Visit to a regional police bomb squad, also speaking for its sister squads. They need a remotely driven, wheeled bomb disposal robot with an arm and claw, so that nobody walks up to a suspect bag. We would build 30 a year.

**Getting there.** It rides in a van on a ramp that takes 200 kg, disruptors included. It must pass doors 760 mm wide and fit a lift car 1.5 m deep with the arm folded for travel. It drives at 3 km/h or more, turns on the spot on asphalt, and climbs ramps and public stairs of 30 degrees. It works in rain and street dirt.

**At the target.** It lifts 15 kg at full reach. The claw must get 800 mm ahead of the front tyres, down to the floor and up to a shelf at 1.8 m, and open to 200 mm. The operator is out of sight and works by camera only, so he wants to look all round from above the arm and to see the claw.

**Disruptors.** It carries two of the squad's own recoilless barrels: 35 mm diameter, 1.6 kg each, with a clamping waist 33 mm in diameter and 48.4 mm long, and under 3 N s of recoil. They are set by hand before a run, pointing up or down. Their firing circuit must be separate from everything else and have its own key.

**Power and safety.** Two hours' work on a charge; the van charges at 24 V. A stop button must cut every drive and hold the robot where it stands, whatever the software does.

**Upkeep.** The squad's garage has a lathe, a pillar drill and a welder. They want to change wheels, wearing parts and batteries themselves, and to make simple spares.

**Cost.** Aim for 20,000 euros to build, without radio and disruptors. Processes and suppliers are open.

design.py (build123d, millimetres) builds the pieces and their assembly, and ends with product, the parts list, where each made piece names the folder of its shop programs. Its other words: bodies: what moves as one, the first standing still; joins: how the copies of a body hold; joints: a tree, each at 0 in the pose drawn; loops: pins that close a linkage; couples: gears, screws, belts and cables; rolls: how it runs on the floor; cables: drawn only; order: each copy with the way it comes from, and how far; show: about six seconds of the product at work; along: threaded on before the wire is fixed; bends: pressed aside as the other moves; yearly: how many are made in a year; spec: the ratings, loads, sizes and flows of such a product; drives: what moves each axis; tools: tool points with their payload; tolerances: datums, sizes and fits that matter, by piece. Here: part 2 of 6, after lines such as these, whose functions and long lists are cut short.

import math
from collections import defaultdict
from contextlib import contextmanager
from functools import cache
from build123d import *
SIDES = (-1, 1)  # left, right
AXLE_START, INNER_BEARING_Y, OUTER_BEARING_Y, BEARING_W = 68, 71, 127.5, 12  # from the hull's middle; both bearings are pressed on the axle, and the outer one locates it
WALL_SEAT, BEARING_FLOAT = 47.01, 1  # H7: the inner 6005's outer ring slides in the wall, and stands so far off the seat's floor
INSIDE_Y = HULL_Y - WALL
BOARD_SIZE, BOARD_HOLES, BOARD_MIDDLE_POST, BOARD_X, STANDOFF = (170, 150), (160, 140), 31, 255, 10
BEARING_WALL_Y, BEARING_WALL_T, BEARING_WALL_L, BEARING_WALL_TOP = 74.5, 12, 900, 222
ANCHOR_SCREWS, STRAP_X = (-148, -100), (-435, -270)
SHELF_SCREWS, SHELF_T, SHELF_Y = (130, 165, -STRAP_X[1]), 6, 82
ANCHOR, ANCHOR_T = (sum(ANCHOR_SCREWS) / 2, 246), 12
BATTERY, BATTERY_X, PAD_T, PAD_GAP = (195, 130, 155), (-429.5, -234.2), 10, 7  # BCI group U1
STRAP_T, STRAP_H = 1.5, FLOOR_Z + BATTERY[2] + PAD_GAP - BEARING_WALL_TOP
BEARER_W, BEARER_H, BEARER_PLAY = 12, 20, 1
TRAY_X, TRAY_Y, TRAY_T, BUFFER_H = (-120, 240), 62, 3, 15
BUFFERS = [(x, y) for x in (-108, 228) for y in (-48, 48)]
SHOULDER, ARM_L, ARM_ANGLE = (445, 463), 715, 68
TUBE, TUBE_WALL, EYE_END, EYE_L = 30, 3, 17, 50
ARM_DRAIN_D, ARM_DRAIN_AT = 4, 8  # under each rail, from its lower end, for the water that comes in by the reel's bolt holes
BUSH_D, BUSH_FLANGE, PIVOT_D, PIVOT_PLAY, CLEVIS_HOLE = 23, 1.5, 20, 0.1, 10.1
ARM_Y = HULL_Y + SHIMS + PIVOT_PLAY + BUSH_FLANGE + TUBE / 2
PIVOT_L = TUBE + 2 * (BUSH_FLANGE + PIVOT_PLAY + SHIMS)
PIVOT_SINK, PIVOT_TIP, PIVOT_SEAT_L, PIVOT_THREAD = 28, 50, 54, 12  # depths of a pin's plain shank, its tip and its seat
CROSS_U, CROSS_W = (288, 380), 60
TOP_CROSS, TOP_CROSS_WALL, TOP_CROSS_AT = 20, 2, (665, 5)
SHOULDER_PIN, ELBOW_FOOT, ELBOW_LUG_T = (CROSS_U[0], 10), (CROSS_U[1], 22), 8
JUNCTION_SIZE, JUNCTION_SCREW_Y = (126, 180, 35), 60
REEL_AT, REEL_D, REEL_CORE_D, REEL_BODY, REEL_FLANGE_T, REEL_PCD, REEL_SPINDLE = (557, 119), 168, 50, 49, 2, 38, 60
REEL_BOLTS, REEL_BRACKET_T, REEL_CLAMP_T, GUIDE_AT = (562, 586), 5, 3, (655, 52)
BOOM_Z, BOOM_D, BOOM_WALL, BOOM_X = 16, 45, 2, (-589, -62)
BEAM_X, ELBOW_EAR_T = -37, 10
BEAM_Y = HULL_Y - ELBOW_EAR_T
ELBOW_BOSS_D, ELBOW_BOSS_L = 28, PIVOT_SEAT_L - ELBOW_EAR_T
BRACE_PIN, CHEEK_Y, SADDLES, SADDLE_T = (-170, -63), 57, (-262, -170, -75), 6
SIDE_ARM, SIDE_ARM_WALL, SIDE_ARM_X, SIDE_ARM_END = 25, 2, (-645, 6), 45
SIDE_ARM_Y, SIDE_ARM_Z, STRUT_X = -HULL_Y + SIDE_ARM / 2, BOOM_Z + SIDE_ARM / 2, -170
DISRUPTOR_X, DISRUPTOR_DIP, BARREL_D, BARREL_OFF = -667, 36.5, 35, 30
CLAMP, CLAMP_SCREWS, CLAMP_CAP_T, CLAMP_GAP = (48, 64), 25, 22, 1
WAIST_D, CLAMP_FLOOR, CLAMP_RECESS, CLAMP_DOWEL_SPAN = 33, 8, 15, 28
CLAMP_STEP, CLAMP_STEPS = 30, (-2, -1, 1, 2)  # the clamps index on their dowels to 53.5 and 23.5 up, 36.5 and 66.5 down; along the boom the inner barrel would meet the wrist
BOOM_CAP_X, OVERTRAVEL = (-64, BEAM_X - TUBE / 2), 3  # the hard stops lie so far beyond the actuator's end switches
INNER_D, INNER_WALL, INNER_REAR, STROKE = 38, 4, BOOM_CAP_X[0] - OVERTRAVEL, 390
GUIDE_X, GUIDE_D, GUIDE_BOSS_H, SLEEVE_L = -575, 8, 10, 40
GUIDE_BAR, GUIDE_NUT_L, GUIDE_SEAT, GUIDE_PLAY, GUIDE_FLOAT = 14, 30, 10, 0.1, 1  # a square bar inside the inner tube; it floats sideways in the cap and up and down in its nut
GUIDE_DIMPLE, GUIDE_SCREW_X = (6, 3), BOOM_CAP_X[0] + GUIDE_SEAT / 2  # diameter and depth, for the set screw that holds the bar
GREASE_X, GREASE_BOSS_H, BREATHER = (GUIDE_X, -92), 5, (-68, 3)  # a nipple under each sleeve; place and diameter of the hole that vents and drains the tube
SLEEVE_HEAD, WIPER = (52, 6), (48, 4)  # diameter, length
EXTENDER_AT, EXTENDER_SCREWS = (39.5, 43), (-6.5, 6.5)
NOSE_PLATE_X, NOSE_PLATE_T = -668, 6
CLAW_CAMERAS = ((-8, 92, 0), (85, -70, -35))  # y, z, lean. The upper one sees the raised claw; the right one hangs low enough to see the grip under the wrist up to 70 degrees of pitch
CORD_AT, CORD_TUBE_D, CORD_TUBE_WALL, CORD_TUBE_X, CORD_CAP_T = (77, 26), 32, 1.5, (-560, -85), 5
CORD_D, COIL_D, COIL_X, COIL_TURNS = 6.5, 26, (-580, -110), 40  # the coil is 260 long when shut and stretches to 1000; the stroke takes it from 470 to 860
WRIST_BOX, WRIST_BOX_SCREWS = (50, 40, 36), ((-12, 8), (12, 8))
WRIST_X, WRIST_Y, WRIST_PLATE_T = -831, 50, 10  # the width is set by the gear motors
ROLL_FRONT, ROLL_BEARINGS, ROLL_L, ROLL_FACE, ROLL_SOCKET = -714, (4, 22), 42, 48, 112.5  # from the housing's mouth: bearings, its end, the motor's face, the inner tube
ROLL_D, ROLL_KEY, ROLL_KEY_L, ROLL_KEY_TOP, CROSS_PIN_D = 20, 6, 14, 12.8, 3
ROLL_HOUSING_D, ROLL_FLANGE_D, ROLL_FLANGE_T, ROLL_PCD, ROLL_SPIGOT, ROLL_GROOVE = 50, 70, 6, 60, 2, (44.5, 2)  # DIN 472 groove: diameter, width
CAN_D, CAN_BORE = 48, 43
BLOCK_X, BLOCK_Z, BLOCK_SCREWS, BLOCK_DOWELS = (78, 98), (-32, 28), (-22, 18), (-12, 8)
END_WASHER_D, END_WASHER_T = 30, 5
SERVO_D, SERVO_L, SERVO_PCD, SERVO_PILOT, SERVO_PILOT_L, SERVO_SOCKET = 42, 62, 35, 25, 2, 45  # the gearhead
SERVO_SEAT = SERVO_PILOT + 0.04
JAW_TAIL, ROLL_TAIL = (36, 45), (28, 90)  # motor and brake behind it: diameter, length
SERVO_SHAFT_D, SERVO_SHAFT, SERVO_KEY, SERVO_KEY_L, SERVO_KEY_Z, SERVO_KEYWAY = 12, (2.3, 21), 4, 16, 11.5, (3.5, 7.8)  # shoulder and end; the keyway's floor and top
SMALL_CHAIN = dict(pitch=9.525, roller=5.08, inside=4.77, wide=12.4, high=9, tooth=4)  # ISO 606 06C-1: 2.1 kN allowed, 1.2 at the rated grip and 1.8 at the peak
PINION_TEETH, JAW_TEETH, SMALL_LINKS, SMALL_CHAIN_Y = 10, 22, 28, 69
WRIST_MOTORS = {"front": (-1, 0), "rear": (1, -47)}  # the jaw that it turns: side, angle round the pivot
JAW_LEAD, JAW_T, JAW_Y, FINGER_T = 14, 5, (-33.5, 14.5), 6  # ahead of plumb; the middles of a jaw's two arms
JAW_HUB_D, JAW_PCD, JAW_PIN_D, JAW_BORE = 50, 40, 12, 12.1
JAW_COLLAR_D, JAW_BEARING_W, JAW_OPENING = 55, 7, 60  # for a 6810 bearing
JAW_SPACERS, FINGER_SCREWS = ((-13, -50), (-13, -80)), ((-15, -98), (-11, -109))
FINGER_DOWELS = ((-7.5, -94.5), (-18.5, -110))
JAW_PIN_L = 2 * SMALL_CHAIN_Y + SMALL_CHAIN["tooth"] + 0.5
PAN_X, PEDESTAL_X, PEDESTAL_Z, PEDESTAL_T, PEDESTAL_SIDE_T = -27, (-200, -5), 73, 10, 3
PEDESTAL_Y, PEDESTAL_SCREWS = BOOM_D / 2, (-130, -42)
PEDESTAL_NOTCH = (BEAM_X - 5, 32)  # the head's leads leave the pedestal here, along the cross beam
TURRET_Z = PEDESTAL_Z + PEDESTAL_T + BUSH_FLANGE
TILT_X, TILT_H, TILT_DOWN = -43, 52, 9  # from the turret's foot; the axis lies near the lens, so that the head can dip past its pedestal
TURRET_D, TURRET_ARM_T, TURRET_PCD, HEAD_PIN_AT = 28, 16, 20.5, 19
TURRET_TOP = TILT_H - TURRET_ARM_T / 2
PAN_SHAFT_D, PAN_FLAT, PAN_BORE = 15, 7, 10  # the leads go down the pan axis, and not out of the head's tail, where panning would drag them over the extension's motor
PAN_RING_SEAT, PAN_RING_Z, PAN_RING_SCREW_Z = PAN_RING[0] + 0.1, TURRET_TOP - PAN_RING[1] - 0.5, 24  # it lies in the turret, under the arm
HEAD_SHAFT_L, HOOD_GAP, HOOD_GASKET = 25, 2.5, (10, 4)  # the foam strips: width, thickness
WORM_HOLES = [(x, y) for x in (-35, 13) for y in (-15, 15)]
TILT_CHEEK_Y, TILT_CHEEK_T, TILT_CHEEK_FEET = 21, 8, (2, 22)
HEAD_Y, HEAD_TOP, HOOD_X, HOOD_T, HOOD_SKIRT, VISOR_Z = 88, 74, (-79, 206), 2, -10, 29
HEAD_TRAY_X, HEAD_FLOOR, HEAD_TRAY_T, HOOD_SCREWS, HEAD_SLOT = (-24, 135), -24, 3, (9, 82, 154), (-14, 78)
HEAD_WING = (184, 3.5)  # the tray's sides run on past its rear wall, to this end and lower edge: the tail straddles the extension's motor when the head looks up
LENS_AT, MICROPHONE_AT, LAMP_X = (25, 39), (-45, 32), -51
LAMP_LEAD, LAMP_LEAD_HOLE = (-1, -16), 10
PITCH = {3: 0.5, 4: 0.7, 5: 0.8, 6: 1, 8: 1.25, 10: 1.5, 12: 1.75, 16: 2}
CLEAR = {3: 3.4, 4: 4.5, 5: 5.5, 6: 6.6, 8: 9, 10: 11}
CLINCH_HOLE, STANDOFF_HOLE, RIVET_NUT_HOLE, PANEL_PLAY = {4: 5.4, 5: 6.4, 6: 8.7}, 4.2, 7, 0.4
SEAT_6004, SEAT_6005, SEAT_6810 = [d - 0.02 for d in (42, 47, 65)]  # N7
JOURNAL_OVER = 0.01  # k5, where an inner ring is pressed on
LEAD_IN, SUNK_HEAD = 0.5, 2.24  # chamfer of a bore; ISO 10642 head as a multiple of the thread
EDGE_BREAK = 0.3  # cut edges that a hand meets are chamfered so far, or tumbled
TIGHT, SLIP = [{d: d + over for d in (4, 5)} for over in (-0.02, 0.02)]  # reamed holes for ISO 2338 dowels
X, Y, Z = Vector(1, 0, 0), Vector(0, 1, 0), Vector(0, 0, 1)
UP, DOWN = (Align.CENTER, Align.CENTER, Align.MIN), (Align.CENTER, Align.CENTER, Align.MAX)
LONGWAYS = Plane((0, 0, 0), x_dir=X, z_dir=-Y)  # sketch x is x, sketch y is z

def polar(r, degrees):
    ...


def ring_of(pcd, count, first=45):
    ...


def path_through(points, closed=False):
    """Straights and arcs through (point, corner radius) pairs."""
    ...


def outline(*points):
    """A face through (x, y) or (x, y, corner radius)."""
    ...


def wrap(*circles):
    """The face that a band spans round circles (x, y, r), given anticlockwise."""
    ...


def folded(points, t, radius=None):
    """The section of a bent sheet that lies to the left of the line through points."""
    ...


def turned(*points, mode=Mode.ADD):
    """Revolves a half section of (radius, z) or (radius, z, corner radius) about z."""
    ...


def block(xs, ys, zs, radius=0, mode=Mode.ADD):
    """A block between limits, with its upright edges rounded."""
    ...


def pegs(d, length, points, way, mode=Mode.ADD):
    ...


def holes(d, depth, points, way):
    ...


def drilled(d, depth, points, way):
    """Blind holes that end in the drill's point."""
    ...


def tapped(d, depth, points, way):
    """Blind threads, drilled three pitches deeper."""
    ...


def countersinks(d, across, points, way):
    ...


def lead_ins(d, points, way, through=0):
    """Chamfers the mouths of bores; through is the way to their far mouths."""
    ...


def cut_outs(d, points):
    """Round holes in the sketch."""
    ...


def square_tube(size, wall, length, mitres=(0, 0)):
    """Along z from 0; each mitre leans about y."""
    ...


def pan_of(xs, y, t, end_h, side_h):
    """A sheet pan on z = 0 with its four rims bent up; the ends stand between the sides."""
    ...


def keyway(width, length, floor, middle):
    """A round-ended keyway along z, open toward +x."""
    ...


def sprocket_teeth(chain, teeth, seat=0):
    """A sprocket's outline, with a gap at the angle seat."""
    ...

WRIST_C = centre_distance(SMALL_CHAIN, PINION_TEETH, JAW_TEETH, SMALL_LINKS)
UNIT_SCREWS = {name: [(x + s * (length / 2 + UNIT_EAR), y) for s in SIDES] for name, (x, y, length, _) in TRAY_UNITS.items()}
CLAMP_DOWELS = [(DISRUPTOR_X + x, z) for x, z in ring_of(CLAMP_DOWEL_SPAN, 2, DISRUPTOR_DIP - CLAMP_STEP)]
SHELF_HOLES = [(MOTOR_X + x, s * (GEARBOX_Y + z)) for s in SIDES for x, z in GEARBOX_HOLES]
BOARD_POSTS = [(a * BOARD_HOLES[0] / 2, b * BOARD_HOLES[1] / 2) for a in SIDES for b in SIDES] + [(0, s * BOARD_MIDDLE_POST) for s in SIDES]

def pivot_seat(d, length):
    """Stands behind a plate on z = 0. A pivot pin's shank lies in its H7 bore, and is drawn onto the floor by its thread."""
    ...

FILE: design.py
WALL_OUTSIDE_Y = BEARING_WALL_Y + BEARING_WALL_T / 2
WALL_SEAT_DEEP = WALL_OUTSIDE_Y - INNER_BEARING_Y + BEARING_FLOAT


@cache
def make_motor_shelf():
    with BuildPart() as shelf:
        with BuildSketch():
            with Locations(((SHELF_SCREWS[0] + SHELF_SCREWS[-1]) / 2, 0)):
                RectangleRounded(SHELF_SCREWS[-1] - SHELF_SCREWS[0] + 36, 2 * SHELF_Y, 5)
            with Locations([(x, s * BEARING_WALL_Y) for x in SHELF_SCREWS for s in SIDES]):
                SlotOverall(16, CLEAR[6], mode=Mode.SUBTRACT)  # it slides to tension the chains
            cut_outs(CLEAR[8], SHELF_HOLES)
            cut_outs(44, [(SHELF_SCREWS[0] + 15, 0)])  # cable way
        extrude(amount=SHELF_T)
    return shelf.part


@cache
def make_anchor():
    """Carries the foot of a shoulder actuator."""
    high, half = ANCHOR[1] - BEARING_WALL_TOP, (ANCHOR_SCREWS[1] - ANCHOR_SCREWS[0]) / 2
    with BuildPart() as anchor:
        with BuildSketch(LONGWAYS):
            add(outline((-half - 10, 0), (half + 10, 0), (half + 10, 12), (13, 12, 4), (13, high + 13, 13), (-13, high + 13, 13), (-13, 12, 4), (-half - 10, 12)))
            cut_outs(CLEVIS_HOLE, [(0, high)])
        extrude(amount=ANCHOR_T / 2, both=True)
        lead_ins(CLEVIS_HOLE, [(0, -ANCHOR_T / 2, high)], Y, ANCHOR_T)
        holes(CLEAR[6], 12, [(s * half, 0, 0) for s in SIDES], Z)
    return anchor.part


@cache
def make_battery_strap():
    leg, foot = BATTERY[1] / 2 + 0.3, BEARING_WALL_Y + 8.5
    with BuildPart() as strap:
        extrude(Plane.YZ * folded([(-foot, 0), (-leg, 0), (-leg, STRAP_H), (leg, STRAP_H), (leg, 0), (foot, 0)], STRAP_T), 13, both=True)
        holes(CLEAR[6], STRAP_T, [(0, s * BEARING_WALL_Y, 0) for s in SIDES], Z)
    return strap.part


@cache
def make_bearer():
    """Crosses the floor, which carries the inner bearings' load."""
    with BuildPart() as bearer:
        Box(BEARER_W, 2 * INSIDE_Y, BEARER_H, align=UP)
    return bearer.part


@cache
def make_battery_pad():
    with BuildPart() as pad:
        Box(26, BATTERY[1] - 10, PAD_T, align=UP)
    return pad.part


@cache
def make_tray():
    with BuildPart() as tray:
        with BuildSketch():
            with Locations((sum(TRAY_X) / 2, 0)):
                RectangleRounded(TRAY_X[1] - TRAY_X[0], 2 * TRAY_Y, 6)
            cut_outs(CLEAR[5], BUFFERS)
            cut_outs(CLINCH_HOLE[4], [p for pair in UNIT_SCREWS.values() for p in pair])
        extrude(amount=TRAY_T)
    return tray.part


@cache
def make_control_board():
    with BuildPart() as board:
        with BuildSketch():
            Rectangle(*BOARD_SIZE)
            cut_outs(3.2, BOARD_POSTS)
        extrude(amount=1.6)
    return board.part


# ======== Lower arm

EYE_JOINT = EYE_L - EYE_END  # from a pivot to the weld


@cache
def make_arm_rail():
    with BuildPart() as rail:
        square_tube(TUBE, TUBE_WALL, ARM_L - 2 * EYE_JOINT)
        holes(CLEAR[6], TUBE, [(0, -TUBE / 2, u - EYE_JOINT) for u in REEL_BOLTS], Y)  # the reel goes on either rail
        holes(ARM_DRAIN_D, TUBE_WALL, [(-TUBE / 2, 0, ARM_DRAIN_AT)], X)
    return rail.part


@cache
def make_arm_eye():
    with BuildPart() as eye:
        with BuildSketch(Plane.XY.offset(-EYE_END)):
            RectangleRounded(TUBE, TUBE, 1)
        extrude(amount=EYE_L)
        holes(BUSH_D, TUBE, [(0, -TUBE / 2, 0)], Y)  # H7, for two flanged bushes
        lead_ins(BUSH_D, [(0, -TUBE / 2, 0)], Y, TUBE)
    return eye.part


@cache
def make_arm_stub():
    with BuildPart() as stub:
        square_tube(TUBE, TUBE_WALL, CROSS_W - TUBE / 2, (0, 45))
    return stub.part


@cache
def make_arm_cross():
    with BuildPart() as cross:
        square_tube(TUBE, TUBE_WALL, 2 * ARM_Y, (-45, 45))
        holes(RIVET_NUT_HOLE, TUBE_WALL, [(TUBE / 2, 0, ARM_Y + s * JUNCTION_SCREW_Y) for s in SIDES], -X)
    return cross.part


@cache
def make_top_cross():
    with BuildPart() as cross:
        square_tube(TOP_CROSS, TOP_CROSS_WALL, 2 * ARM_Y - TUBE)
        holes(3, TOP_CROSS_WALL, [(TOP_CROSS / 2, 0, ARM_Y - TUBE / 2)], -X)  # vent
    return cross.part


def arm_lug(pin, t):
    with BuildPart() as lug:
        with BuildSketch(LONGWAYS):
            add(outline((-12, -12, 12), (12, -12, 12), (12, CROSS_W - TUBE / 2 - pin[1]), (-12, CROSS_W - TUBE / 2 - pin[1])))
            cut_outs(CLEVIS_HOLE, [(0, 0)])
        extrude(amount=t / 2, both=True)
        lead_ins(CLEVIS_HOLE, [(0, -t / 2, 0)], Y, t)
    return lug.part


@cache
def make_shoulder_lug():
    return arm_lug(SHOULDER_PIN, ANCHOR_T)


@cache
def make_elbow_lug():
    return arm_lug(ELBOW_FOOT, ELBOW_LUG_T)


@cache
def make_pivot_pin():
    """The journal begins at z = 0; below it the plain shank takes the bending, and the thread only holds the pin in."""
    r, m, neck = PIVOT_D / 2 - 0.02, PIVOT_THREAD / 2, PIVOT_THREAD / 2 - 1.3
    with BuildPart() as pin:
        turned((0, -PIVOT_TIP), (neck, -PIVOT_TIP), (m, 1.3 - PIVOT_TIP), (m, -PIVOT_SINK - 3), (neck, -PIVOT_SINK - 3), (neck, -PIVOT_SINK), (r - LEAD_IN, -PIVOT_SINK), (r, LEAD_IN - PIVOT_SINK),  # M12
               (r, PIVOT_L), (13, PIVOT_L), (13, PIVOT_L + 6), (12, PIVOT_L + 7), (0, PIVOT_L + 7))
        drilled(10, 12, [(0, 0, PIVOT_L + 7)], -Z)
        with BuildSketch(Plane.XY.offset(PIVOT_L + 7)):
            RegularPolygon(5.05, 6, major_radius=False)  # 10 mm key
        extrude(amount=-9, mode=Mode.SUBTRACT)
    return pin.part

@cache
def make_reel_bracket():
    with BuildPart() as bracket:
        with BuildSketch(LONGWAYS):
            u, w = GUIDE_AT
            add(outline((-REEL_BOLTS[0] + 14, -12, 4), (-REEL_AT[0] + 16, REEL_AT[1] + 16, 14), (-REEL_AT[0] - 16, REEL_AT[1] + 16, 14), (-REEL_BOLTS[1] - 8, w + 10, 6),
                        (-u - 8, w + 10, 4), (-u - 8, w - 10, 4), (-REEL_BOLTS[1] - 14, w - 10, 6), (-REEL_BOLTS[1] - 14, -12, 4)))
            cut_outs(CLEAR[6], [(-u, 0) for u in REEL_BOLTS])
            cut_outs(10.2, [(-REEL_AT[0], REEL_AT[1])])
        extrude(amount=REEL_BRACKET_T)
    return bracket.part


@cache
def make_reel_clamp():
    with BuildPart() as clamp:
        with BuildSketch():
            RectangleRounded(REEL_BOLTS[1] - REEL_BOLTS[0] + 20, 24, 2)
            cut_outs(CLEAR[6], [(s * (REEL_BOLTS[1] - REEL_BOLTS[0]) / 2, 0) for s in SIDES])
        extrude(amount=REEL_CLAMP_T)
    return clamp.part


GUIDE_ROD, GUIDE_PATH = 5, [((0, 0, -8), 0), ((0, 0, 56), 8), ((0, -58, 56), 8), ((0, -58, 78), 0)]


@cache
def make_cable_guide():
    with BuildPart() as guide:
        with BuildSketch(Plane(GUIDE_PATH[0][0])):
            Circle(GUIDE_ROD / 2)
        sweep(path=path_through(GUIDE_PATH))
    return guide.part


REEL_FOOT, REEL_GAP = 6, 0.7  # the gap takes the wave washer
REEL_L = REEL_SPINDLE - REEL_GAP


@cache
def make_reel_core():
    with BuildPart() as core:
        r, top = REEL_CORE_D / 2, REEL_FOOT + REEL_BODY
        turned((6.1, 0), (12, 0), (12, REEL_FOOT), (r, REEL_FOOT), (r, top), (12, top), (12, REEL_L), (6.1, REEL_L))
        tapped(4, 11, [(x, y, REEL_FOOT) for x, y in ring_of(REEL_PCD, 3, 0)], Z)
        tapped(4, 11, [(x, y, top) for x, y in ring_of(REEL_PCD, 3, 0)], -Z)
    return core.part


@cache
def make_reel_flange():
    with BuildPart() as flange:
        with BuildSketch():
            Circle(REEL_D / 2)
            cut_outs(24.3, [(0, 0)])
            cut_outs(CLEAR[4], ring_of(REEL_PCD, 3, 0))
            cut_outs(5, ring_of(REEL_D - 16, 2, 40))  # for the cable's end
        extrude(amount=REEL_FLANGE_T)
    return flange.part


# ======== Boom

@cache
def make_boom_tube():
    with BuildPart() as tube:
        with BuildSketch(Plane.YZ.offset(BOOM_X[0])):
            Circle(BOOM_D / 2)
            Circle(BOOM_D / 2 - BOOM_WALL, mode=Mode.SUBTRACT)
        extrude(amount=BOOM_X[1] - BOOM_X[0])
        holes(10.5, BOOM_D / 2, [(GUIDE_X, 0, 0)], Y)
        holes(CLEAR[6], BOOM_D / 2, [(x, 0, 0) for x in GREASE_X], -Z)  # grease ways
        holes(BREATHER[1], BOOM_D / 2, [(BREATHER[0], 0, 0)], -Z)
    return tube.part


GUIDE_SLOT = 2 * (GUIDE_BAR + GUIDE_PLAY) + GUIDE_FLOAT, GUIDE_BAR + GUIDE_PLAY


@cache
def make_boom_cap():
    """Closes the boom tube's rear end, and holds the guide bar in a blind slot. It lies along z, and +y is down."""
    r, spigot, step, length = BOOM_D / 2, BOOM_D / 2 - BOOM_WALL - 0.2, BOOM_X[1] - BOOM_CAP_X[0], BOOM_CAP_X[1] - BOOM_CAP_X[0]
    with BuildPart() as cap:
        turned((0, 0), (spigot - LEAD_IN, 0), (spigot, LEAD_IN), (spigot, step), (r, step), (r, length), (0, length))
        with BuildSketch():
            SlotOverall(*GUIDE_SLOT)
        extrude(amount=GUIDE_SEAT, mode=Mode.SUBTRACT)
        chamfer(cap.faces().sort_by(Axis.Z)[0].inner_wires()[0].edges(), 2 * LEAD_IN)
        holes(5, r, [(0, 0, GUIDE_SCREW_X - BOOM_CAP_X[0])], Y)  # M5
    return cap.part


@cache
def make_guide_boss():
    with BuildPart() as boss:
        turned((5, 0), (9, 0), (9, GUIDE_BOSS_H - 0.5), (8.5, GUIDE_BOSS_H), (5, GUIDE_BOSS_H))  # M10
    return boss.part


@cache
def make_grease_boss():
    with BuildPart() as boss:
        turned((3, 0), (7, 0), (7, GREASE_BOSS_H - 0.5), (6.5, GREASE_BOSS_H), (3, GREASE_BOSS_H))  # M6
    return boss.part


@cache
def make_cord_tube():
    """Houses the coiled cord that feeds the wrist, which slides out over the broken edge of its mouth at z = 0."""
    r, bore, length = CORD_TUBE_D / 2, CORD_TUBE_D / 2 - CORD_TUBE_WALL, CORD_TUBE_X[1] - CORD_TUBE_X[0]
    with BuildPart() as tube:
        turned((bore + EDGE_BREAK, 0), (r - EDGE_BREAK, 0), (r, EDGE_BREAK), (r, length), (bore, length), (bore, EDGE_BREAK))
    return tube.part


@cache
def make_cord_cap():
    with BuildPart() as cap:
        Cylinder(CORD_TUBE_D / 2 - 0.5, CORD_CAP_T, align=UP)
        holes(12, CORD_CAP_T, [(0, 0, 0)], Z)  # M12 x 1.5, for a gland
    return cap.part


GUIDE_BAR_X = INNER_REAR - GUIDE_NUT_L - STROKE - OVERTRAVEL, BOOM_CAP_X[0] + GUIDE_SEAT


@cache
def make_guide_bar():
    """Keeps the inner tube from turning, and takes the wrist's torque; the washer on its tip is the outer stop. It lies along x."""
    with BuildPart() as bar:
        block(GUIDE_BAR_X, (-GUIDE_BAR / 2, GUIDE_BAR / 2), (-GUIDE_BAR / 2, GUIDE_BAR / 2))
        tapped(8, 18, [(GUIDE_BAR_X[0], 0, 0)], X)
        drilled(*GUIDE_DIMPLE, [(GUIDE_SCREW_X, 0, -GUIDE_BAR / 2)], Z)
    return bar.part


@cache
def make_guide_nut():
    """Is pinned in the inner tube's rear end, and slides on the guide bar."""
    r = INNER_D / 2 - INNER_WALL - 0.15
    with BuildPart() as nut:
        turned((0, -GUIDE_NUT_L), (r - LEAD_IN, -GUIDE_NUT_L), (r, LEAD_IN - GUIDE_NUT_L), (r, 0), (0, 0))
        Box(GUIDE_BAR + GUIDE_PLAY, GUIDE_BAR + GUIDE_FLOAT, GUIDE_NUT_L, align=DOWN, mode=Mode.SUBTRACT)
        holes(CROSS_PIN_D, INNER_D, [(-INNER_D / 2, 0, -SLEEVE_L / 2)], X)
    return nut.part


@cache
def make_guide_pin():
    """Holds the front sleeve, and ends just short of the inner tube. Its head bears on z = 0."""
    tip, thread = GUIDE_BOSS_H + (BOOM_D - INNER_D) / 2 - 0.25, GUIDE_BOSS_H + 1.5
    with BuildPart() as pin:
        turned((0, -tip), (GUIDE_D / 2 - 0.25, -tip), (GUIDE_D / 2 - 0.05, 0.2 - tip), (GUIDE_D / 2 - 0.05, -thread), (5, 1 - thread), (5, -2.5), (3.8, -2.5), (3.8, 0), (8, 0), (8, 5.5), (7.5, 6), (0, 6))  # M10
        drilled(5, 5, [(0, 0, 6)], -Z)
        with BuildSketch(Plane.XY.offset(6)):
            RegularPolygon(2.55, 6, major_radius=False)  # 5 mm key
        extrude(amount=-3.5, mode=Mode.SUBTRACT)
    return pin.part


CHEEK_INSIDE = CHEEK_Y - ELBOW_LUG_T / 2


@cache
def make_saddle():
    with BuildPart() as saddle:
        with BuildSketch(Plane.YZ):
            add(outline((-CHEEK_INSIDE, 0), (-CHEEK_INSIDE, -16), (-14, -38, 10), (14, -38, 10), (CHEEK_INSIDE, -16), (CHEEK_INSIDE, 0)))
            cut_outs(BOOM_D, [(0, 0)])
        extrude(amount=SADDLE_T / 2, both=True)
    return saddle.part


@cache
def make_cheek():
    """A side of the boom's frame, with the post and the brace that carry an elbow actuator's pin."""
    x, z = BRACE_PIN
    with BuildPart() as cheek:
        with BuildSketch(LONGWAYS):
            add(outline((BEAM_X - TUBE / 2, -6), (BEAM_X - TUBE / 2, 28), (-295, 28, 3), (-295, 18, 3), (x + 11, z - 23.5, 11), (x + 11, -6, 5)))
            add(outline((x - 12, 8, 4), (x - 77, 8, 4), (x - 12, z + 22, 4)), mode=Mode.SUBTRACT)
            cut_outs(CLEVIS_HOLE, [BRACE_PIN])
        extrude(amount=ELBOW_LUG_T / 2, both=True)
        lead_ins(CLEVIS_HOLE, [(x, -ELBOW_LUG_T / 2, z)], Y, ELBOW_LUG_T)
    return cheek.part


@cache
def make_cross_beam():
    with BuildPart() as beam:
        square_tube(TUBE, TUBE_WALL, 2 * BEAM_Y)
        holes(CLEAR[6], TUBE, [(x, -TUBE / 2, BEAM_Y + EXTENDER_AT[0]) for x in EXTENDER_SCREWS], Y)
    return beam.part


@cache
def make_elbow_ear():
    with BuildPart() as ear:
        with BuildSketch(LONGWAYS):
            add(outline((BEAM_X - TUBE / 2, -BOOM_Z), (BOOM_Z, -BOOM_Z, BOOM_Z), (BOOM_Z, BOOM_Z, BOOM_Z), (BEAM_X - TUBE / 2, BOOM_Z)))
            cut_outs(PIVOT_D, [(0, 0)])  # H7
        extrude(amount=ELBOW_EAR_T / 2, both=True)
        lead_ins(PIVOT_D, [(0, -ELBOW_EAR_T / 2, 0)], Y)
    return ear.part


@cache
def make_elbow_boss():
    return pivot_seat(ELBOW_BOSS_D, ELBOW_BOSS_L)


@cache
def make_side_arm():
    with BuildPart() as arm:
        square_tube(SIDE_ARM, SIDE_ARM_WALL, SIDE_ARM_X[1] - SIDE_ARM_X[0])
    return arm.part


@cache
def make_side_arm_end():
    with BuildPart() as end:
        with BuildSketch():
            RectangleRounded(SIDE_ARM, SIDE_ARM, 1)
        extrude(amount=-SIDE_ARM_END)
        holes(8, SIDE_ARM, [(0, -SIDE_ARM / 2, DISRUPTOR_X - SIDE_ARM_X[0])], Y)  # M8
        holes(TIGHT[5], SIDE_ARM, pins := [(z, SIDE_ARM / 2, x - SIDE_ARM_X[0]) for x, z in CLAMP_DOWELS], -Y)
        lead_ins(TIGHT[5], pins, -Y)
    return end.part


STRUT_L = -SIDE_ARM_Y - SIDE_ARM / 2 - CHEEK_Y - ELBOW_LUG_T / 2


@cache
def make_strut():
    with BuildPart() as strut:
        square_tube(TOP_CROSS, TOP_CROSS_WALL, STRUT_L)
    return strut.part


@cache
def make_pedestal_side():
    with BuildPart() as side:
        with BuildSketch(LONGWAYS):
            add(outline((PEDESTAL_X[0], BOOM_Z), (PEDESTAL_NOTCH[0], BOOM_Z), (*PEDESTAL_NOTCH, 6), (PEDESTAL_X[1], 45), (PEDESTAL_X[1], PEDESTAL_Z + PEDESTAL_T), (PEDESTAL_X[0], PEDESTAL_Z + PEDESTAL_T)))
            cut_outs(CLEAR[5], [(x, PEDESTAL_Z + PEDESTAL_T / 2) for x in PEDESTAL_SCREWS])
        extrude(amount=PEDESTAL_SIDE_T / 2, both=True)
    return side.part


@cache
def make_pedestal_top():
    with BuildPart() as top:
        with BuildSketch():
            add(outline(*[(x - PAN_X, y, 2) for x, y in ((PEDESTAL_X[0], -PEDESTAL_Y), (PEDESTAL_X[1], -PEDESTAL_Y), (PEDESTAL_X[1], PEDESTAL_Y), (PEDESTAL_X[0], PEDESTAL_Y))]))
            cut_outs(BUSH_D, [(0, 0)])  # H7, for a flanged bush
            cut_outs(CLEAR[4], WORM_HOLES)
        extrude(amount=PEDESTAL_T)
        lead_ins(BUSH_D, [(0, 0, PEDESTAL_T)], -Z)
        for s in SIDES:
            tapped(5, 9, [(x - PAN_X, s * PEDESTAL_Y, PEDESTAL_T / 2) for x in PEDESTAL_SCREWS], -s * Y)
    return top.part


@cache
def make_clamp_base():
    """The barrel's waist lies along x; the base stands on the side arm at z = 0. To aim it, its screw is slackened and it is set onto the two dowels by another pair of holes."""
    pins = [(x, y, 0) for k in CLAMP_STEPS for x, y in ring_of(CLAMP_DOWEL_SPAN, 2, k * CLAMP_STEP)]
    with BuildPart() as base:
        Box(*CLAMP, BARREL_OFF - CLAMP_GAP, align=UP)
        holes(WAIST_D, CLAMP[0], [(-CLAMP[0] / 2, 0, BARREL_OFF)], X)
        holes(CLEAR[8], CLAMP_FLOOR, [(0, 0, 0)], Z)
        holes(CLAMP_RECESS, BARREL_OFF, [(0, 0, CLAMP_FLOOR)], Z)
        drilled(SLIP[5], 9, pins, Z)
        lead_ins(SLIP[5], pins, Z)
        tapped(6, 14, [(0, s * CLAMP_SCREWS, BARREL_OFF - CLAMP_GAP) for s in SIDES], -Z)
    return base.part


@cache
def make_clamp_cap():
    with BuildPart() as cap:
        block((-CLAMP[0] / 2, CLAMP[0] / 2), (-CLAMP[1] / 2, CLAMP[1] / 2), (CLAMP_GAP, CLAMP_GAP + CLAMP_CAP_T))
        holes(WAIST_D, CLAMP[0], [(-CLAMP[0] / 2, 0, 0)], X)
        holes(CLEAR[6], CLAMP_CAP_T + 1, [(0, s * CLAMP_SCREWS, 0) for s in SIDES], Z)
    return cap.part


# ======== Extension and roll. Round pieces lie along z, which points to the tail.

INNER_FRONT, BOOM_BORE, ROLL_SEAT = ROLL_FRONT + ROLL_SOCKET, BOOM_D - 2 * BOOM_WALL, ROLL_BEARINGS[1] + BEARING_W
ROLL_SCREWS = ring_of(ROLL_PCD, 4)


@cache
def make_inner_tube():
    with BuildPart() as tube:
        with BuildSketch(Plane.YZ.offset(INNER_FRONT)):
            Circle(INNER_D / 2)
            Circle(INNER_D / 2 - INNER_WALL, mode=Mode.SUBTRACT)
        extrude(amount=INNER_REAR - INNER_FRONT)
        holes(CROSS_PIN_D, INNER_D, [(INNER_REAR - SLEEVE_L / 2, -INNER_D / 2, 0)], Y)
    return tube.part


@cache
def make_front_sleeve():
    """The guide pin holds it, and its head carries the wiper; +x is down."""
    r, bore, (head, high), (seat, deep) = BOOM_BORE / 2 - 0.12, INNER_D / 2 + 0.1, SLEEVE_HEAD, WIPER
    with BuildPart() as sleeve:
        turned((bore, deep - high), (seat / 2, deep - high), (seat / 2, -high), (head / 2, -high), (head / 2, 0), (r, 0), (r, SLEEVE_L - 0.5), (r - 0.5, SLEEVE_L), (bore, SLEEVE_L))
        holes(GUIDE_D + 0.1, BOOM_D / 2, [(0, 0, GUIDE_X - BOOM_X[0])], Y)
        holes(4, BOOM_D / 2, [(0, 0, GUIDE_X - BOOM_X[0])], X)  # grease way
    return sleeve.part


@cache
def make_rear_sleeve():
    r = BOOM_BORE / 2 - 0.3
    with BuildPart() as sleeve:
        turned((INNER_D / 2 + 0.1, -SLEEVE_L), (r - 0.4, -SLEEVE_L), (r, 0.4 - SLEEVE_L), (r, -0.4), (r - 0.4, 0), (INNER_D / 2 + 0.1, 0))
        holes(CROSS_PIN_D, BOOM_BORE, [(-BOOM_BORE / 2, 0, -SLEEVE_L / 2)], X)
    return sleeve.part


@cache
def make_motor_can():
    """Houses the roll motor's gearhead at the inner tube's end."""
    r, end, web = CAN_D / 2, ROLL_SOCKET + 3, ROLL_FACE + SERVO_L + 1
    with BuildPart() as can:
        turned((CAN_BORE / 2 + 0.5, ROLL_FACE), (r - 0.5, ROLL_FACE), (r, ROLL_FACE + 0.5), (r, end - 0.5), (r - 0.5, end), (INNER_D / 2 + 0.05, end), (INNER_D / 2 + 0.05, ROLL_SOCKET),
               (16, ROLL_SOCKET), (16, web), (CAN_BORE / 2, web), (CAN_BORE / 2, ROLL_FACE + 0.5))
        holes(CLEAR[10], r, [(0, 0, ROLL_FACE + SERVO_SOCKET)], Y)  # for the motor's plug
    return can.part


@cache
def make_motor_plate():
    """Carries the roll motor; its spigots centre it in the nose plate and the housing."""
    r, front, back, bore = ROLL_FLANGE_D / 2, CAN_BORE / 2 - 0.02, CAN_D / 2 - 0.02, SERVO_SEAT / 2
    start, end = ROLL_L - ROLL_SPIGOT, ROLL_FACE
    with BuildPart() as plate:
        turned((bore, start), (front - 0.5, start), (front, start + 0.5), (front, ROLL_L), (r, ROLL_L), (r, end - ROLL_SPIGOT), (back, end - ROLL_SPIGOT), (back, end - 0.5), (back - 0.5, end), (bore + 0.5, end), (bore, end - 0.5))
        holes(CLEAR[4], end - start, [(x, y, start) for x, y in ring_of(SERVO_PCD, 4)], Z)
        holes(CLEAR[5], end - start, [(x, y, start) for x, y in ROLL_SCREWS], Z)
    return plate.part


@cache
def make_roll_housing():
    r, seat, groove, clip, flange = ROLL_HOUSING_D / 2, SEAT_6004 / 2, ROLL_GROOVE[0] / 2, ROLL_BEARINGS[0], ROLL_L - ROLL_FLANGE_T
    with BuildPart() as housing:
        turned((seat + 0.5, 0), (r - 0.5, 0), (r, 0.5), (r, flange), (ROLL_FLANGE_D / 2, flange), (ROLL_FLANGE_D / 2, ROLL_L), (CAN_BORE / 2 + 0.5, ROLL_L), (CAN_BORE / 2, ROLL_L - 0.5), (CAN_BORE / 2, flange + 1),
               (18.5, flange + 1), (18.5, ROLL_SEAT), (seat, ROLL_SEAT), (seat, clip), (groove, clip), (groove, clip - ROLL_GROOVE[1]), (seat, clip - ROLL_GROOVE[1]), (seat, 0.5))  # two 6004 bearings
        holes(CLEAR[5], ROLL_FLANGE_T, [(x, y, flange) for x, y in ROLL_SCREWS], Z)
        holes(3, r, [(0, 0, STATOR_SCREW_Z)], X)  # M3
    return housing.part


BLOCK_FACE = WRIST_X + BLOCK_X[1] - ROLL_FRONT  # where the wrist block begins, from the housing's mouth
SPINDLE_TIP, SPINDLE_END, SPINDLE_SOCKET = BLOCK_FACE - ROLL_KEY_L - 0.5, ROLL_FACE - 2.5, 20
ROLL_KEYWAY_L, ROLL_KEYWAY_Z, ROLL_KEYWAY_DEEP = 26, BLOCK_FACE - 10, 3.5  # the keyway runs out at the tip
BEARING_GAP = ROLL_BEARINGS[1] - ROLL_BEARINGS[0] - BEARING_W
STATOR_SCREW_Z = ROLL_BEARINGS[1] - BEARING_GAP / 2


@cache
def make_roll_spindle():
    r = (ROLL_D + JOURNAL_OVER) / 2
    with BuildPart() as spindle:
        turned((0, SPINDLE_TIP), (r - 0.5, SPINDLE_TIP), (r, SPINDLE_TIP + 0.5), (r, ROLL_SEAT), (12, ROLL_SEAT), (12, SPINDLE_END - 0.5), (11.5, SPINDLE_END), (0, SPINDLE_END))
        drilled(SERVO_SHAFT_D, SPINDLE_SOCKET, [(0, 0, SPINDLE_END)], -Z)
        lead_ins(SERVO_SHAFT_D, [(0, 0, SPINDLE_END)], -Z)
        block((0, SERVO_KEYWAY[1]), (-SERVO_KEY / 2, SERVO_KEY / 2), (SPINDLE_END + 2 - SPINDLE_SOCKET, SPINDLE_END), mode=Mode.SUBTRACT)
        tapped(8, 18, [(0, 0, SPINDLE_TIP)], Z)
        keyway(ROLL_KEY, ROLL_KEYWAY_L, ROLL_D / 2 - ROLL_KEYWAY_DEEP, ROLL_KEYWAY_Z)
    return spindle.part


@cache
def make_bearing_spacer():
    with BuildPart() as spacer:
        turned((ROLL_D / 2 + 0.1, 0), (12.5, 0), (12.5, BEARING_GAP), (ROLL_D / 2 + 0.1, BEARING_GAP))
    return spacer.part


@cache
def make_nose_plate():
    """Takes the roll drive, the extension actuator's rod, the wrist's terminal box and both claw cameras."""
    rod, (upper, right) = (EXTENDER_AT[0], EXTENDER_AT[1] - BOOM_Z), [(y, z - BOOM_Z) for y, z, _ in CLAW_CAMERAS]
    box = [(CORD_AT[0] + y, CORD_AT[1] + z - BOOM_Z) for y, z in WRIST_BOX_SCREWS]
    with BuildPart() as plate:
        with BuildSketch(Plane.YZ):
            add(wrap((0, 0, ROLL_FLANGE_D / 2 + 1), (*right, 14), (*box[1], 8), (*rod, 13)))
            add(wrap((0, 0, 22), (*upper, 14)))
            cut_outs(CAN_D + 0.2, [(0, 0)])
            cut_outs(5, ROLL_SCREWS)  # M5
            cut_outs(CLEAR[10], [rod])
            cut_outs(CLEAR[5], [upper, right])
            cut_outs(CLEAR[4], box)
        extrude(amount=NOSE_PLATE_T)
    return plate.part


# ======== Wrist and claw, from the claw's pivot

@cache
def make_wrist_block():
    with BuildPart() as wrist:
        block(BLOCK_X, (-WRIST_Y, WRIST_Y), BLOCK_Z)
        holes(ROLL_D + 0.02, BLOCK_X[1] - BLOCK_X[0], [(BLOCK_X[0], 0, 0)], X)
        lead_ins(ROLL_D + 0.02, [(BLOCK_X[1], 0, 0)], -X)
        holes(END_WASHER_D + 0.4, END_WASHER_T, [(BLOCK_X[0], 0, 0)], X)
        block(BLOCK_X, (-ROLL_KEY / 2, ROLL_KEY / 2), (-ROLL_KEY_TOP, 0), mode=Mode.SUBTRACT)  # DIN 6885 keyway
        for s in SIDES:
            tapped(6, 17, [(sum(BLOCK_X) / 2, s * WRIST_Y, z) for z in BLOCK_SCREWS], -s * Y)
            drilled(TIGHT[5], 11, pins := [(sum(BLOCK_X) / 2, s * WRIST_Y, z) for z in BLOCK_DOWELS], -s * Y)
            lead_ins(TIGHT[5], pins, -s * Y)
    return wrist.part


@cache
def make_end_washer():
    """Clamps the wrist block on the spindle, and overlaps its bore by 5 all round."""
    with BuildPart() as washer:
        Cylinder(END_WASHER_D / 2, END_WASHER_T, align=UP)
        holes(CLEAR[8], END_WASHER_T, [(0, 0, 0)], Z)
        countersinks(CLEAR[8], 8 * SUNK_HEAD, [(0, 0, END_WASHER_T)], -Z)
    return washer.part


JAW_MOTOR_AT = {s: Vector(polar(WRIST_C, angle)) for s, angle in WRIST_MOTORS.values()}
TAIL_POCKET = (JAW_TAIL[0] + 1, SERVO_L + JAW_TAIL[1] + 0.5 - 2 * WRIST_Y)  # diameter, depth


@cache
def make_wrist_plate(jaw):
    """Lies flat, with y upward and its inner face on z = 0. It carries that jaw's bearing and motor, and clears the other motor's tail."""
    (s, angle), middle, edge = WRIST_MOTORS[jaw], sum(BLOCK_X) / 2, (BLOCK_X[1] - BLOCK_X[0]) / 2
    motor, out, pins = JAW_MOTOR_AT[s], -s * Z, [(middle, z, 0) for z in BLOCK_DOWELS]
    with BuildPart() as plate:
        with BuildSketch():
            add(wrap((0, 0, 37), (JAW_MOTOR_AT[1].X, JAW_MOTOR_AT[1].Y, 23), (middle, BLOCK_Z[0] + edge, edge), (middle, BLOCK_Z[1] - edge, edge)))
            cut_outs(JAW_OPENING, [(0, 0)])
            cut_outs(BUSH_D, [motor])  # H7, for the bush round the pinion's hub
            cut_outs(CLEAR[4], [motor + Vector(p) for p in ring_of(SERVO_PCD, 4, 45 + angle)])
            cut_outs(CLEAR[6], [(middle, z) for z in BLOCK_SCREWS])
            cut_outs(SLIP[5], pins)
        extrude(amount=-s * WRIST_PLATE_T)
        holes(SEAT_6810, JAW_BEARING_W, [(0, 0, 0)], out)
        holes(SERVO_SEAT, SERVO_PILOT_L, [motor], out)
        holes(*TAIL_POCKET, [JAW_MOTOR_AT[-s]], out)
        for d, points in ((SEAT_6810, [(0, 0, 0)]), (SERVO_SEAT, [motor]), (SLIP[5], pins)):
            lead_ins(d, points, out)
    return plate.part


JAW_BOLTS, JAW_DOWELS = ring_of(JAW_PCD, 3, 90), ring_of(JAW_PCD, 3, 30)
JAW_HUB_Y = (-JAW_Y[0] + JAW_T / 2, SMALL_CHAIN_Y - SMALL_CHAIN["tooth"] / 2)
JAW_SLEEVE_Y = (JAW_Y[1] + JAW_T / 2 + 0.1, -JAW_Y[0] - JAW_T / 2 - 0.1)  # between one jaw's outer arm and the other's inner one


@cache
def make_jaw_arm():
    """Lies flat and hangs toward -y; the jaw closes toward +x."""
    with BuildPart() as arm:
        with BuildSketch():
            Circle(29)
            add(outline((-22, -10), (-25, -117, 4), (-1, -113, 2), (-1, -10)))
            cut_outs(JAW_BORE, [(0, 0)])
            cut_outs(4, JAW_BOLTS)  # M4
            cut_outs(SLIP[4], [*JAW_DOWELS, *FINGER_DOWELS])
            cut_outs(CLEAR[5], JAW_SPACERS)
            cut_outs(CLEAR[4], FINGER_SCREWS)
        extrude(amount=JAW_T / 2, both=True)
        lead_ins(JAW_BORE, [(0, 0, -JAW_T / 2)], Z, JAW_T)
    return arm.part


def finger_section(mode):
    """A finger with its pad, less the pad (subtract) or less the metal (intersect)."""
    with BuildSketch(mode=Mode.PRIVATE) as section:
        with BuildLine():
            Polyline((-3, -112), (-3, -90), (-23, -90), (-23, -122))
            ThreePointArc((-23, -122), (18, -143), (60, -139))
            Line((60, -139), (60.5, -136))
            ThreePointArc((60.5, -136), (30, -120), (-3, -112))
        make_face()
        with BuildLine():
            ThreePointArc((0, -116), (28, -123), (55, -136.5))
            Polyline((55, -136.5), (55, -145), (65, -145), (65, -110), (0, -110), (0, -116))
        make_face(mode=mode)
    return section.sketch


@cache
def make_finger():
    with BuildPart() as finger:
        extrude(finger_section(Mode.SUBTRACT), FINGER_T / 2, both=True)
        holes(4, FINGER_T, [(x, y, -FINGER_T / 2) for x, y in FINGER_SCREWS], Z)  # M4
        holes(TIGHT[4], FINGER_T, [(x, y, -FINGER_T / 2) for x, y in FINGER_DOWELS], Z)
    return finger.part


@cache
def make_finger_pad():
    """Covers a finger's gripping edge and tip."""
    with BuildPart() as pad:
        extrude(finger_section(Mode.INTERSECT), FINGER_T / 2, both=True)
    return pad.part


JAW_SPACER_L = JAW_Y[1] - JAW_Y[0] - JAW_T


@cache
def make_jaw_spacer():
    with BuildPart() as spacer:
        turned((0, 0), (5.5, 0), (6, 0.5), (6, JAW_SPACER_L - 0.5), (5.5, JAW_SPACER_L), (0, JAW_SPACER_L))
        tapped(5, 12, [(0, 0, 0)], Z)
        tapped(5, 12, [(0, 0, JAW_SPACER_L)], -Z)
    return spacer.part


@cache
def make_jaw_hub():
    """Joins a jaw to its sprocket by three dowels, and runs in the wrist plate's bearing."""
    r, bore, collar, length = (JAW_HUB_D + JOURNAL_OVER) / 2, JAW_BORE / 2, WRIST_Y - JAW_HUB_Y[0], JAW_HUB_Y[1] - JAW_HUB_Y[0]
    with BuildPart() as hub:
        turned((bore, 0), (JAW_COLLAR_D / 2, 0), (JAW_COLLAR_D / 2, collar), (r, collar), (r, length - 0.5), (r - 0.5, length), (bore, length))
        lead_ins(JAW_BORE, [(0, 0, 0)], Z, length)
        holes(CLEAR[4], length, [(x, y, 0) for x, y in JAW_BOLTS], Z)
        holes(TIGHT[4], length, pins := [(x, y, length) for x, y in JAW_DOWELS], -Z)
        lead_ins(TIGHT[4], pins, -Z)
    return hub.part


@cache
def make_jaw_sprocket():
    with BuildPart() as sprocket:
        with BuildSketch():
            add(sprocket_teeth(SMALL_CHAIN, JAW_TEETH, 90))
            cut_outs(JAW_PIN_D + 0.3, [(0, 0)])
            cut_outs(CLEAR[4], JAW_BOLTS)
            cut_outs(SLIP[4], JAW_DOWELS)
        extrude(amount=SMALL_CHAIN["tooth"])
    return sprocket.part

@cache
def make_jaw_pin():
    """Keeps both jaws in line."""
    r = JAW_PIN_D / 2
    with BuildPart() as pin:
        turned((0, 0), (r - 0.5, 0), (r, 0.5), (r, JAW_PIN_L - 0.5), (r - 0.5, JAW_PIN_L), (0, JAW_PIN_L))
        tapped(6, 14, [(0, 0, 0)], Z)
        tapped(6, 14, [(0, 0, JAW_PIN_L)], -Z)
    return pin.part


# ======== Camera head, from the tilt axis

TILT_FACE_Y = TILT_CHEEK_Y + TILT_CHEEK_T / 2
PAN_SCREW_Z, TILT_PIN_Y = PEDESTAL_Z + HEAD_PIN_AT - TURRET_Z, HEAD_PIN_AT - TILT_FACE_Y
TURRET_SCREWS, PAN_SET_SCREWS, TURRET_SOCKET = ring_of(TURRET_PCD, 4), (X, -Y), PEDESTAL_Z + HEAD_SHAFT_L + 2 - TURRET_Z


@cache
def make_turret():
    """Houses the slip ring for the head's leads; two set screws bear on the flats of the pan motor's shaft."""
    r, journal, shaft, bore, seat = TURRET_D / 2, PIVOT_D / 2 - 0.02, PAN_SHAFT_D / 2, PAN_BORE / 2, PAN_RING_SEAT / 2
    with BuildPart() as turret:
        turned((shaft + LEAD_IN, -10.5), (journal - 0.5, -10.5), (journal, -10), (journal, 0), (r, 0), (r, TURRET_TOP - 0.5), (r - 0.5, TURRET_TOP),
               (seat + 0.8, TURRET_TOP), (seat, TURRET_TOP - 1.4), (seat, PAN_RING_Z), (bore, PAN_RING_Z), (bore, TURRET_SOCKET), (shaft, TURRET_SOCKET), (shaft, LEAD_IN - 10.5))
        for way in PAN_SET_SCREWS:
            holes(5, r, [(0, 0, PAN_SCREW_Z)], way)  # M5
        holes(4, r, [(0, 0, PAN_RING_SCREW_Z)], Y)  # M4
        tapped(4, 11, [(x, y, TURRET_TOP) for x, y in TURRET_SCREWS], -Z)
    return turret.part


TURRET_ARM_X, TILT_BORE = (TILT_X - TURRET_ARM_T / 2, TURRET_D / 2), 8.03


@cache
def make_turret_arm():
    """Lies on the turret, and carries the tilt axis."""
    with BuildPart() as arm:
        block(TURRET_ARM_X, (-TURRET_D / 2, TURRET_D / 2), (TURRET_TOP, TURRET_TOP + TURRET_ARM_T))
        holes(TILT_BORE, TURRET_D, [(TILT_X, -TURRET_D / 2, TILT_H)], Y)
        lead_ins(TILT_BORE, [(TILT_X, -TURRET_D / 2, TILT_H)], Y, TURRET_D)
        holes(CROSS_PIN_D, TURRET_ARM_T, [(TILT_X, TILT_PIN_Y, TURRET_TOP)], Z)
        holes(CLEAR[4], TURRET_ARM_T, [(x, y, TURRET_TOP) for x, y in TURRET_SCREWS], Z)
        holes(PAN_BORE, TURRET_ARM_T, [(0, 0, TURRET_TOP)], Z)
        lead_ins(PAN_BORE, [(0, 0, TURRET_TOP + TURRET_ARM_T)], -Z)
    return arm.part


HEAD_INSIDE = HEAD_FLOOR + HEAD_TRAY_T


def tilt_cheek(xs, top, fixings):
    with BuildPart() as cheek:
        with BuildSketch(LONGWAYS):
            add(outline((xs[0], HEAD_INSIDE), (xs[1], HEAD_INSIDE), (xs[1], top, 5), (xs[0], top, 5)))
            cut_outs(10, [(0, 0)])  # H7, for a flanged bush; the motor's shaft runs free in it
            for point in fixings:
                cut_outs(CLEAR[4], [point])
        extrude(amount=TILT_CHEEK_T / 2, both=True)
        lead_ins(10, [(0, -TILT_CHEEK_T / 2, 0)], Y, TILT_CHEEK_T)
        tapped(4, 10, [(x, 0, HEAD_INSIDE) for x in TILT_CHEEK_FEET], Z)
    return cheek.part


@cache
def make_motor_cheek():
    return tilt_cheek((-18, 44), 23, [(-x, y) for x, y in WORM_HOLES])


@cache
def make_bearing_cheek():
    """Low, to pass under the camera."""
    return tilt_cheek((-12, 32), 12, ())


LENS_SCREWS = [(LENS_AT[0] + s * 26, LENS_AT[1]) for s in SIDES]


@cache
def make_camera_tray():
    """Stands on z = 0."""
    y, (front, rear), high = HEAD_Y - HOOD_T, HEAD_TRAY_X, 38
    with BuildPart() as tray:
        pan_of(HEAD_TRAY_X, y, HEAD_TRAY_T, HEAD_TOP - HOOD_T - HOOD_GAP - HEAD_FLOOR, high)
        for side in (-y, y - HEAD_TRAY_T):
            block((rear, HEAD_WING[0]), (side, side + HEAD_TRAY_T), (HEAD_WING[1], high))
        block(HEAD_SLOT, (-TURRET_D / 2 - 1, TURRET_D / 2 + 1), (0, HEAD_TRAY_T), 2, Mode.SUBTRACT)  # the turret swings here, and spray drains out
        holes(CLEAR[4], HEAD_TRAY_T, [(x, s * TILT_CHEEK_Y, 0) for x in TILT_CHEEK_FEET for s in SIDES], Z)
        holes(39, HEAD_TRAY_T, [(front, LENS_AT[0], LENS_AT[1] - HEAD_FLOOR)], X)
        holes(CLEAR[3], HEAD_TRAY_T, [(front, a, b - HEAD_FLOOR) for a, b in LENS_SCREWS], X)
        holes(12 + PANEL_PLAY, HEAD_TRAY_T, [(front, MICROPHONE_AT[0], MICROPHONE_AT[1] - HEAD_FLOOR)], X)
        holes(CLINCH_HOLE[4], 2 * y, [(x, -y, -HEAD_FLOOR) for x in HOOD_SCREWS], Y)
    return tray.part


@cache
def make_camera_hood():
    with BuildPart() as hood:
        section = folded([(HEAD_Y, HOOD_SKIRT), (HEAD_Y, HEAD_TOP), (-HEAD_Y, HEAD_TOP), (-HEAD_Y, HOOD_SKIRT)], HOOD_T)
        extrude(Plane.YZ.offset(HOOD_X[0]) * section, HOOD_X[1] - HOOD_X[0], dir=X)
        extrude(LONGWAYS * outline((HOOD_X[0], HOOD_SKIRT), (HEAD_TRAY_X[0] - 6, HOOD_SKIRT), (HOOD_X[0], VISOR_Z)), HEAD_Y, both=True, mode=Mode.SUBTRACT)  # the visor's chin
        holes(CLEAR[4], 2 * HEAD_Y, [(x, -HEAD_Y, 0) for x in HOOD_SCREWS], Y)
        holes(CLEAR[8], HOOD_T, [(LAMP_X, 0, HEAD_TOP)], -Z)
        holes(LAMP_LEAD_HOLE, HOOD_T, [(*LAMP_LEAD, HEAD_TOP)], -Z)
    return hood.part


@cache
def make_hood_gasket():
    """Closes the gap over an end wall of the tray."""
    with BuildPart() as strip:
        Box(HOOD_GASKET[0], 2 * (HEAD_Y - 2 * HOOD_T), HOOD_GASKET[1], align=DOWN)
    return strip.part


# ======== Bought parts

CAP_HEADS = {3: (5.5, 3, 2.5), 4: (7, 4, 3), 5: (8.5, 5, 4), 6: (10, 6, 5), 8: (13, 8, 6)}  # diameter, height, key
BUTTON_HEADS = {3: (5.7, 1.65, 2), 4: (7.6, 2.2, 2.5), 5: (9.5, 2.75, 3), 6: (10.5, 3.3, 4), 8: (14, 4.4, 5)}


def hexagon(across, start, length, mode=Mode.ADD):
    with BuildSketch(Plane.XY.offset(start)) as section:
        RegularPolygon(across / 2, 6, major_radius=False)
    extrude(section.sketch, length, mode=mode)


@cache
def make_screw(standard, d, length):
    with BuildPart() as screw:
        Cylinder(d / 2, length, align=DOWN)
        if standard == "ISO4762":
            head, high, key = CAP_HEADS[d]
            turned((0, 0), (head / 2, 0), (head / 2, 0.9 * high), (0.45 * head, high), (0, high))
            hexagon(key, high, -0.55 * high, Mode.SUBTRACT)
        elif standard == "ISO7380":
            head, high, key = BUTTON_HEADS[d]
            turned((0, 0), (head / 2, 0), (head / 2, 0.15 * high), (0.42 * head, 0.55 * high), (0.65 * key, high), (0, high))
            hexagon(key, high, -0.6 * high, Mode.SUBTRACT)
        elif standard == "ISO10642":
            Cone(d / 2, SUNK_HEAD * d / 2, (SUNK_HEAD - 1) * d / 2, align=DOWN)
            hexagon(BUTTON_HEADS[d][2], 0, -0.4 * d, Mode.SUBTRACT)
        elif standard == "ISO4017":
            hexagon(1.6 * d, 0, 0.64 * d)
        else:
            hexagon(d / 2, 0, -0.4 * length, Mode.SUBTRACT)
    return screw.part


@cache
def make_nut(d, across, high, collar=0):
    with BuildPart() as nut:
        hexagon(across, 0, high)
        if collar:
            pegs(across - 1, collar, [(0, 0, high)], Z)
        holes(d, high + collar, [(0, 0, 0)], Z)
    return nut.part


@cache
def make_ring(bore, outside, length):
    """Washers, bearing rings, standoffs and dowels."""
    with BuildPart() as ring:
        turned((bore / 2, 0), (outside / 2, 0), (outside / 2, length), (bore / 2, length))
    return ring.part


CLINCH_BODIES = {4: (7.9, 2), 5: (8.7, 2), 6: (11, 4)}  # diameter, height


@cache
def make_clinch_nut(d):
    (body, high), shank = CLINCH_BODIES[d], CLINCH_HOLE[d] / 2
    with BuildPart() as nut:
        turned((d / 2, -0.9), (shank, -0.9), (shank, 0), (body / 2, 0), (body / 2, high), (d / 2, high))
    return nut.part


@cache
def make_circlip(bore, outside, t):
    with BuildPart() as clip:
        turned((bore / 2, 0), (outside / 2, 0), (outside / 2, t), (bore / 2, t))
        block((-outside, 0), (-1.5, 1.5), (0, t), mode=Mode.SUBTRACT)
    return clip.part


@cache
def make_flanged_bush(bore, outside, length, flange):
    """The flange bears on z = 0."""
    t = (outside - bore) / 2
    with BuildPart() as bush:
        turned((bore / 2, t - length), (outside / 2 - 0.2, t - length), (outside / 2, t + 0.6 - length), (outside / 2, 0), (flange / 2, 0), (flange / 2, t), (bore / 2, t))
    return bush.part


@cache
def make_seal(shaft, outside, length):
    lip, r = shaft / 2, outside / 2
    with BuildPart() as seal:
        turned((lip, 1), (lip + 2, 1), (lip + 2, length - 1.5), (r - 1.5, length - 1.5), (r - 1.5, 0), (r, 0), (r, length), (lip + 1, length), (lip, 2))
    return seal.part


@cache
def make_key(width, high, length):
    """Along z, standing on x = 0."""
    with BuildPart() as key:
        with BuildSketch(Plane((0, 0, 0), x_dir=Z, z_dir=X)):
            SlotOverall(length, width)
        extrude(amount=high)
    return key.part


@cache
def make_square_key(size, length):
    with BuildPart() as key:
        block((0, size), (-size / 2, size / 2), (-length, 0))
    return key.part


@cache
def make_spring_pin(length):
    """ISO 8752; it lies along x, about its middle."""
    with BuildPart() as pin:
        pegs(CROSS_PIN_D + 0.04, length, [(-length / 2, 0, 0)], X)
        holes(CROSS_PIN_D - 1.2, length, [(-length / 2, 0, 0)], X)
    return pin.part


SHOULDER_SCREWS = {10: (8, 13, 6.25, 2.8, 16, 7, 4.2), 12: (10, 16, 7.91, 3, 18, 8, 4.9)}  # ISO 7379: thread and its length, neck and its length, head and its height, socket


@cache
def make_shoulder_screw(d, length):
    """The shoulder's end lies on z = 0."""
    m, tail, neck, neck_l, head, high, socket = SHOULDER_SCREWS[d]
    lead, edge, top = 0.6 * PITCH[m], 0.04 * head, length + high
    with BuildPart() as screw:
        turned((0, -tail), (m / 2 - lead, -tail), (m / 2, lead - tail), (m / 2, -neck_l), (neck / 2, -neck_l), (neck / 2, 0), (0.47 * d, 0), (d / 2, 0.03 * d), (d / 2, length - 2),
               (0.47 * d, length - 2), (0.47 * d, length), (head / 2, length), (head / 2, top - edge), (head / 2 - edge, top), (0, top))
        hexagon(d / 2, top, -socket, Mode.SUBTRACT)
    return screw.part


@cache
def make_wing_screw(d, length):
    wing = [(0.8 * d, 0.2 * d), (2.6 * d, 1.2 * d, 0.6 * d), (2.2 * d, 2.6 * d, 0.6 * d), (0.6 * d, 1.2 * d)]
    with BuildPart() as screw:
        turned((0, -length), (d / 2, -length), (d / 2, 0), (1.05 * d, 0), (0.8 * d, 1.2 * d), (0, 1.2 * d))
        extrude(LONGWAYS * outline(*wing, *[(-x, *rest) for x, *rest in wing[::-1]]), 0.2 * d, both=True)
    return screw.part


GREASE_NIPPLE_D = 6  # thread, major diameter
GREASE_NIPPLE_DEEP = 5.5  # length of the thread
GREASE_NIPPLE_AF = 7  # hexagon, across flats
GREASE_NIPPLE_BODY = 3  # height of the hexagon
GREASE_NIPPLE_ANGLE = 0  # the head's lean from the thread's axis
GREASE_NIPPLE_Z = 3  # height at which the head's axis leaves the thread's
GREASE_NIPPLE_OUT = 0  # along the head's axis to its foot
GREASE_NIPPLE_HEAD = 6.5  # diameter of the head's bead, which the coupler grips


def make_grease_nipple_nipple():
    lean = math.radians(GREASE_NIPPLE_ANGLE)
    along = (math.sin(lean), 0, math.cos(lean))
    with BuildPart() as nipple:
        Cylinder(GREASE_NIPPLE_D / 2, GREASE_NIPPLE_DEEP, align=(Align.CENTER, Align.CENTER, Align.MAX))
        chamfer(nipple.edges().group_by(Axis.Z)[0], 0.6)
        with BuildSketch():
            RegularPolygon(GREASE_NIPPLE_AF / 2, 6, major_radius=False, rotation=30)  # a flat faces +x
        extrude(amount=GREASE_NIPPLE_BODY)
        with BuildSketch(Plane(origin=(0, 0, GREASE_NIPPLE_Z), x_dir=(along[2], 0, -along[0]), z_dir=(0, -1, 0))):  # half the head
            f = GREASE_NIPPLE_OUT
            Polygon((0, 0), (3, 0), (3, f), (2.45, f + 1.4), (2.45, f + 2.8), (GREASE_NIPPLE_HEAD / 2, f + 3.8), (GREASE_NIPPLE_HEAD / 2, f + 4.9), (1.6, f + 7.5), (0, f + 7.5), align=None)
        revolve(axis=Axis((0, 0, GREASE_NIPPLE_Z), along))
        with Locations(Plane(origin=(0, 0, GREASE_NIPPLE_Z), x_dir=(along[2], 0, -along[0]), z_dir=along).offset(GREASE_NIPPLE_OUT + 7.5)):
            Cylinder(1, 1, mode=Mode.SUBTRACT)
            with Locations((0, 0, -0.9)):
                Sphere(0.9)  # the ball that closes it
        with Locations((0, 0, -GREASE_NIPPLE_DEEP)):
            Cylinder(1.25, GREASE_NIPPLE_DEEP + GREASE_NIPPLE_Z, align=(Align.CENTER, Align.CENTER, Align.MIN), mode=Mode.SUBTRACT)
    return nipple.part


@cache
def make_gland():
    with BuildPart() as gland:
        turned((0, -8), (6, -8), (6, 5.5), (8.4, 5.5), (8.4, 16), (6, 22), (0, 22))
        hexagon(15, 0, 3.5)
        holes(CORD_D, 30, [(0, 0, -8)], Z)
    return gland.part
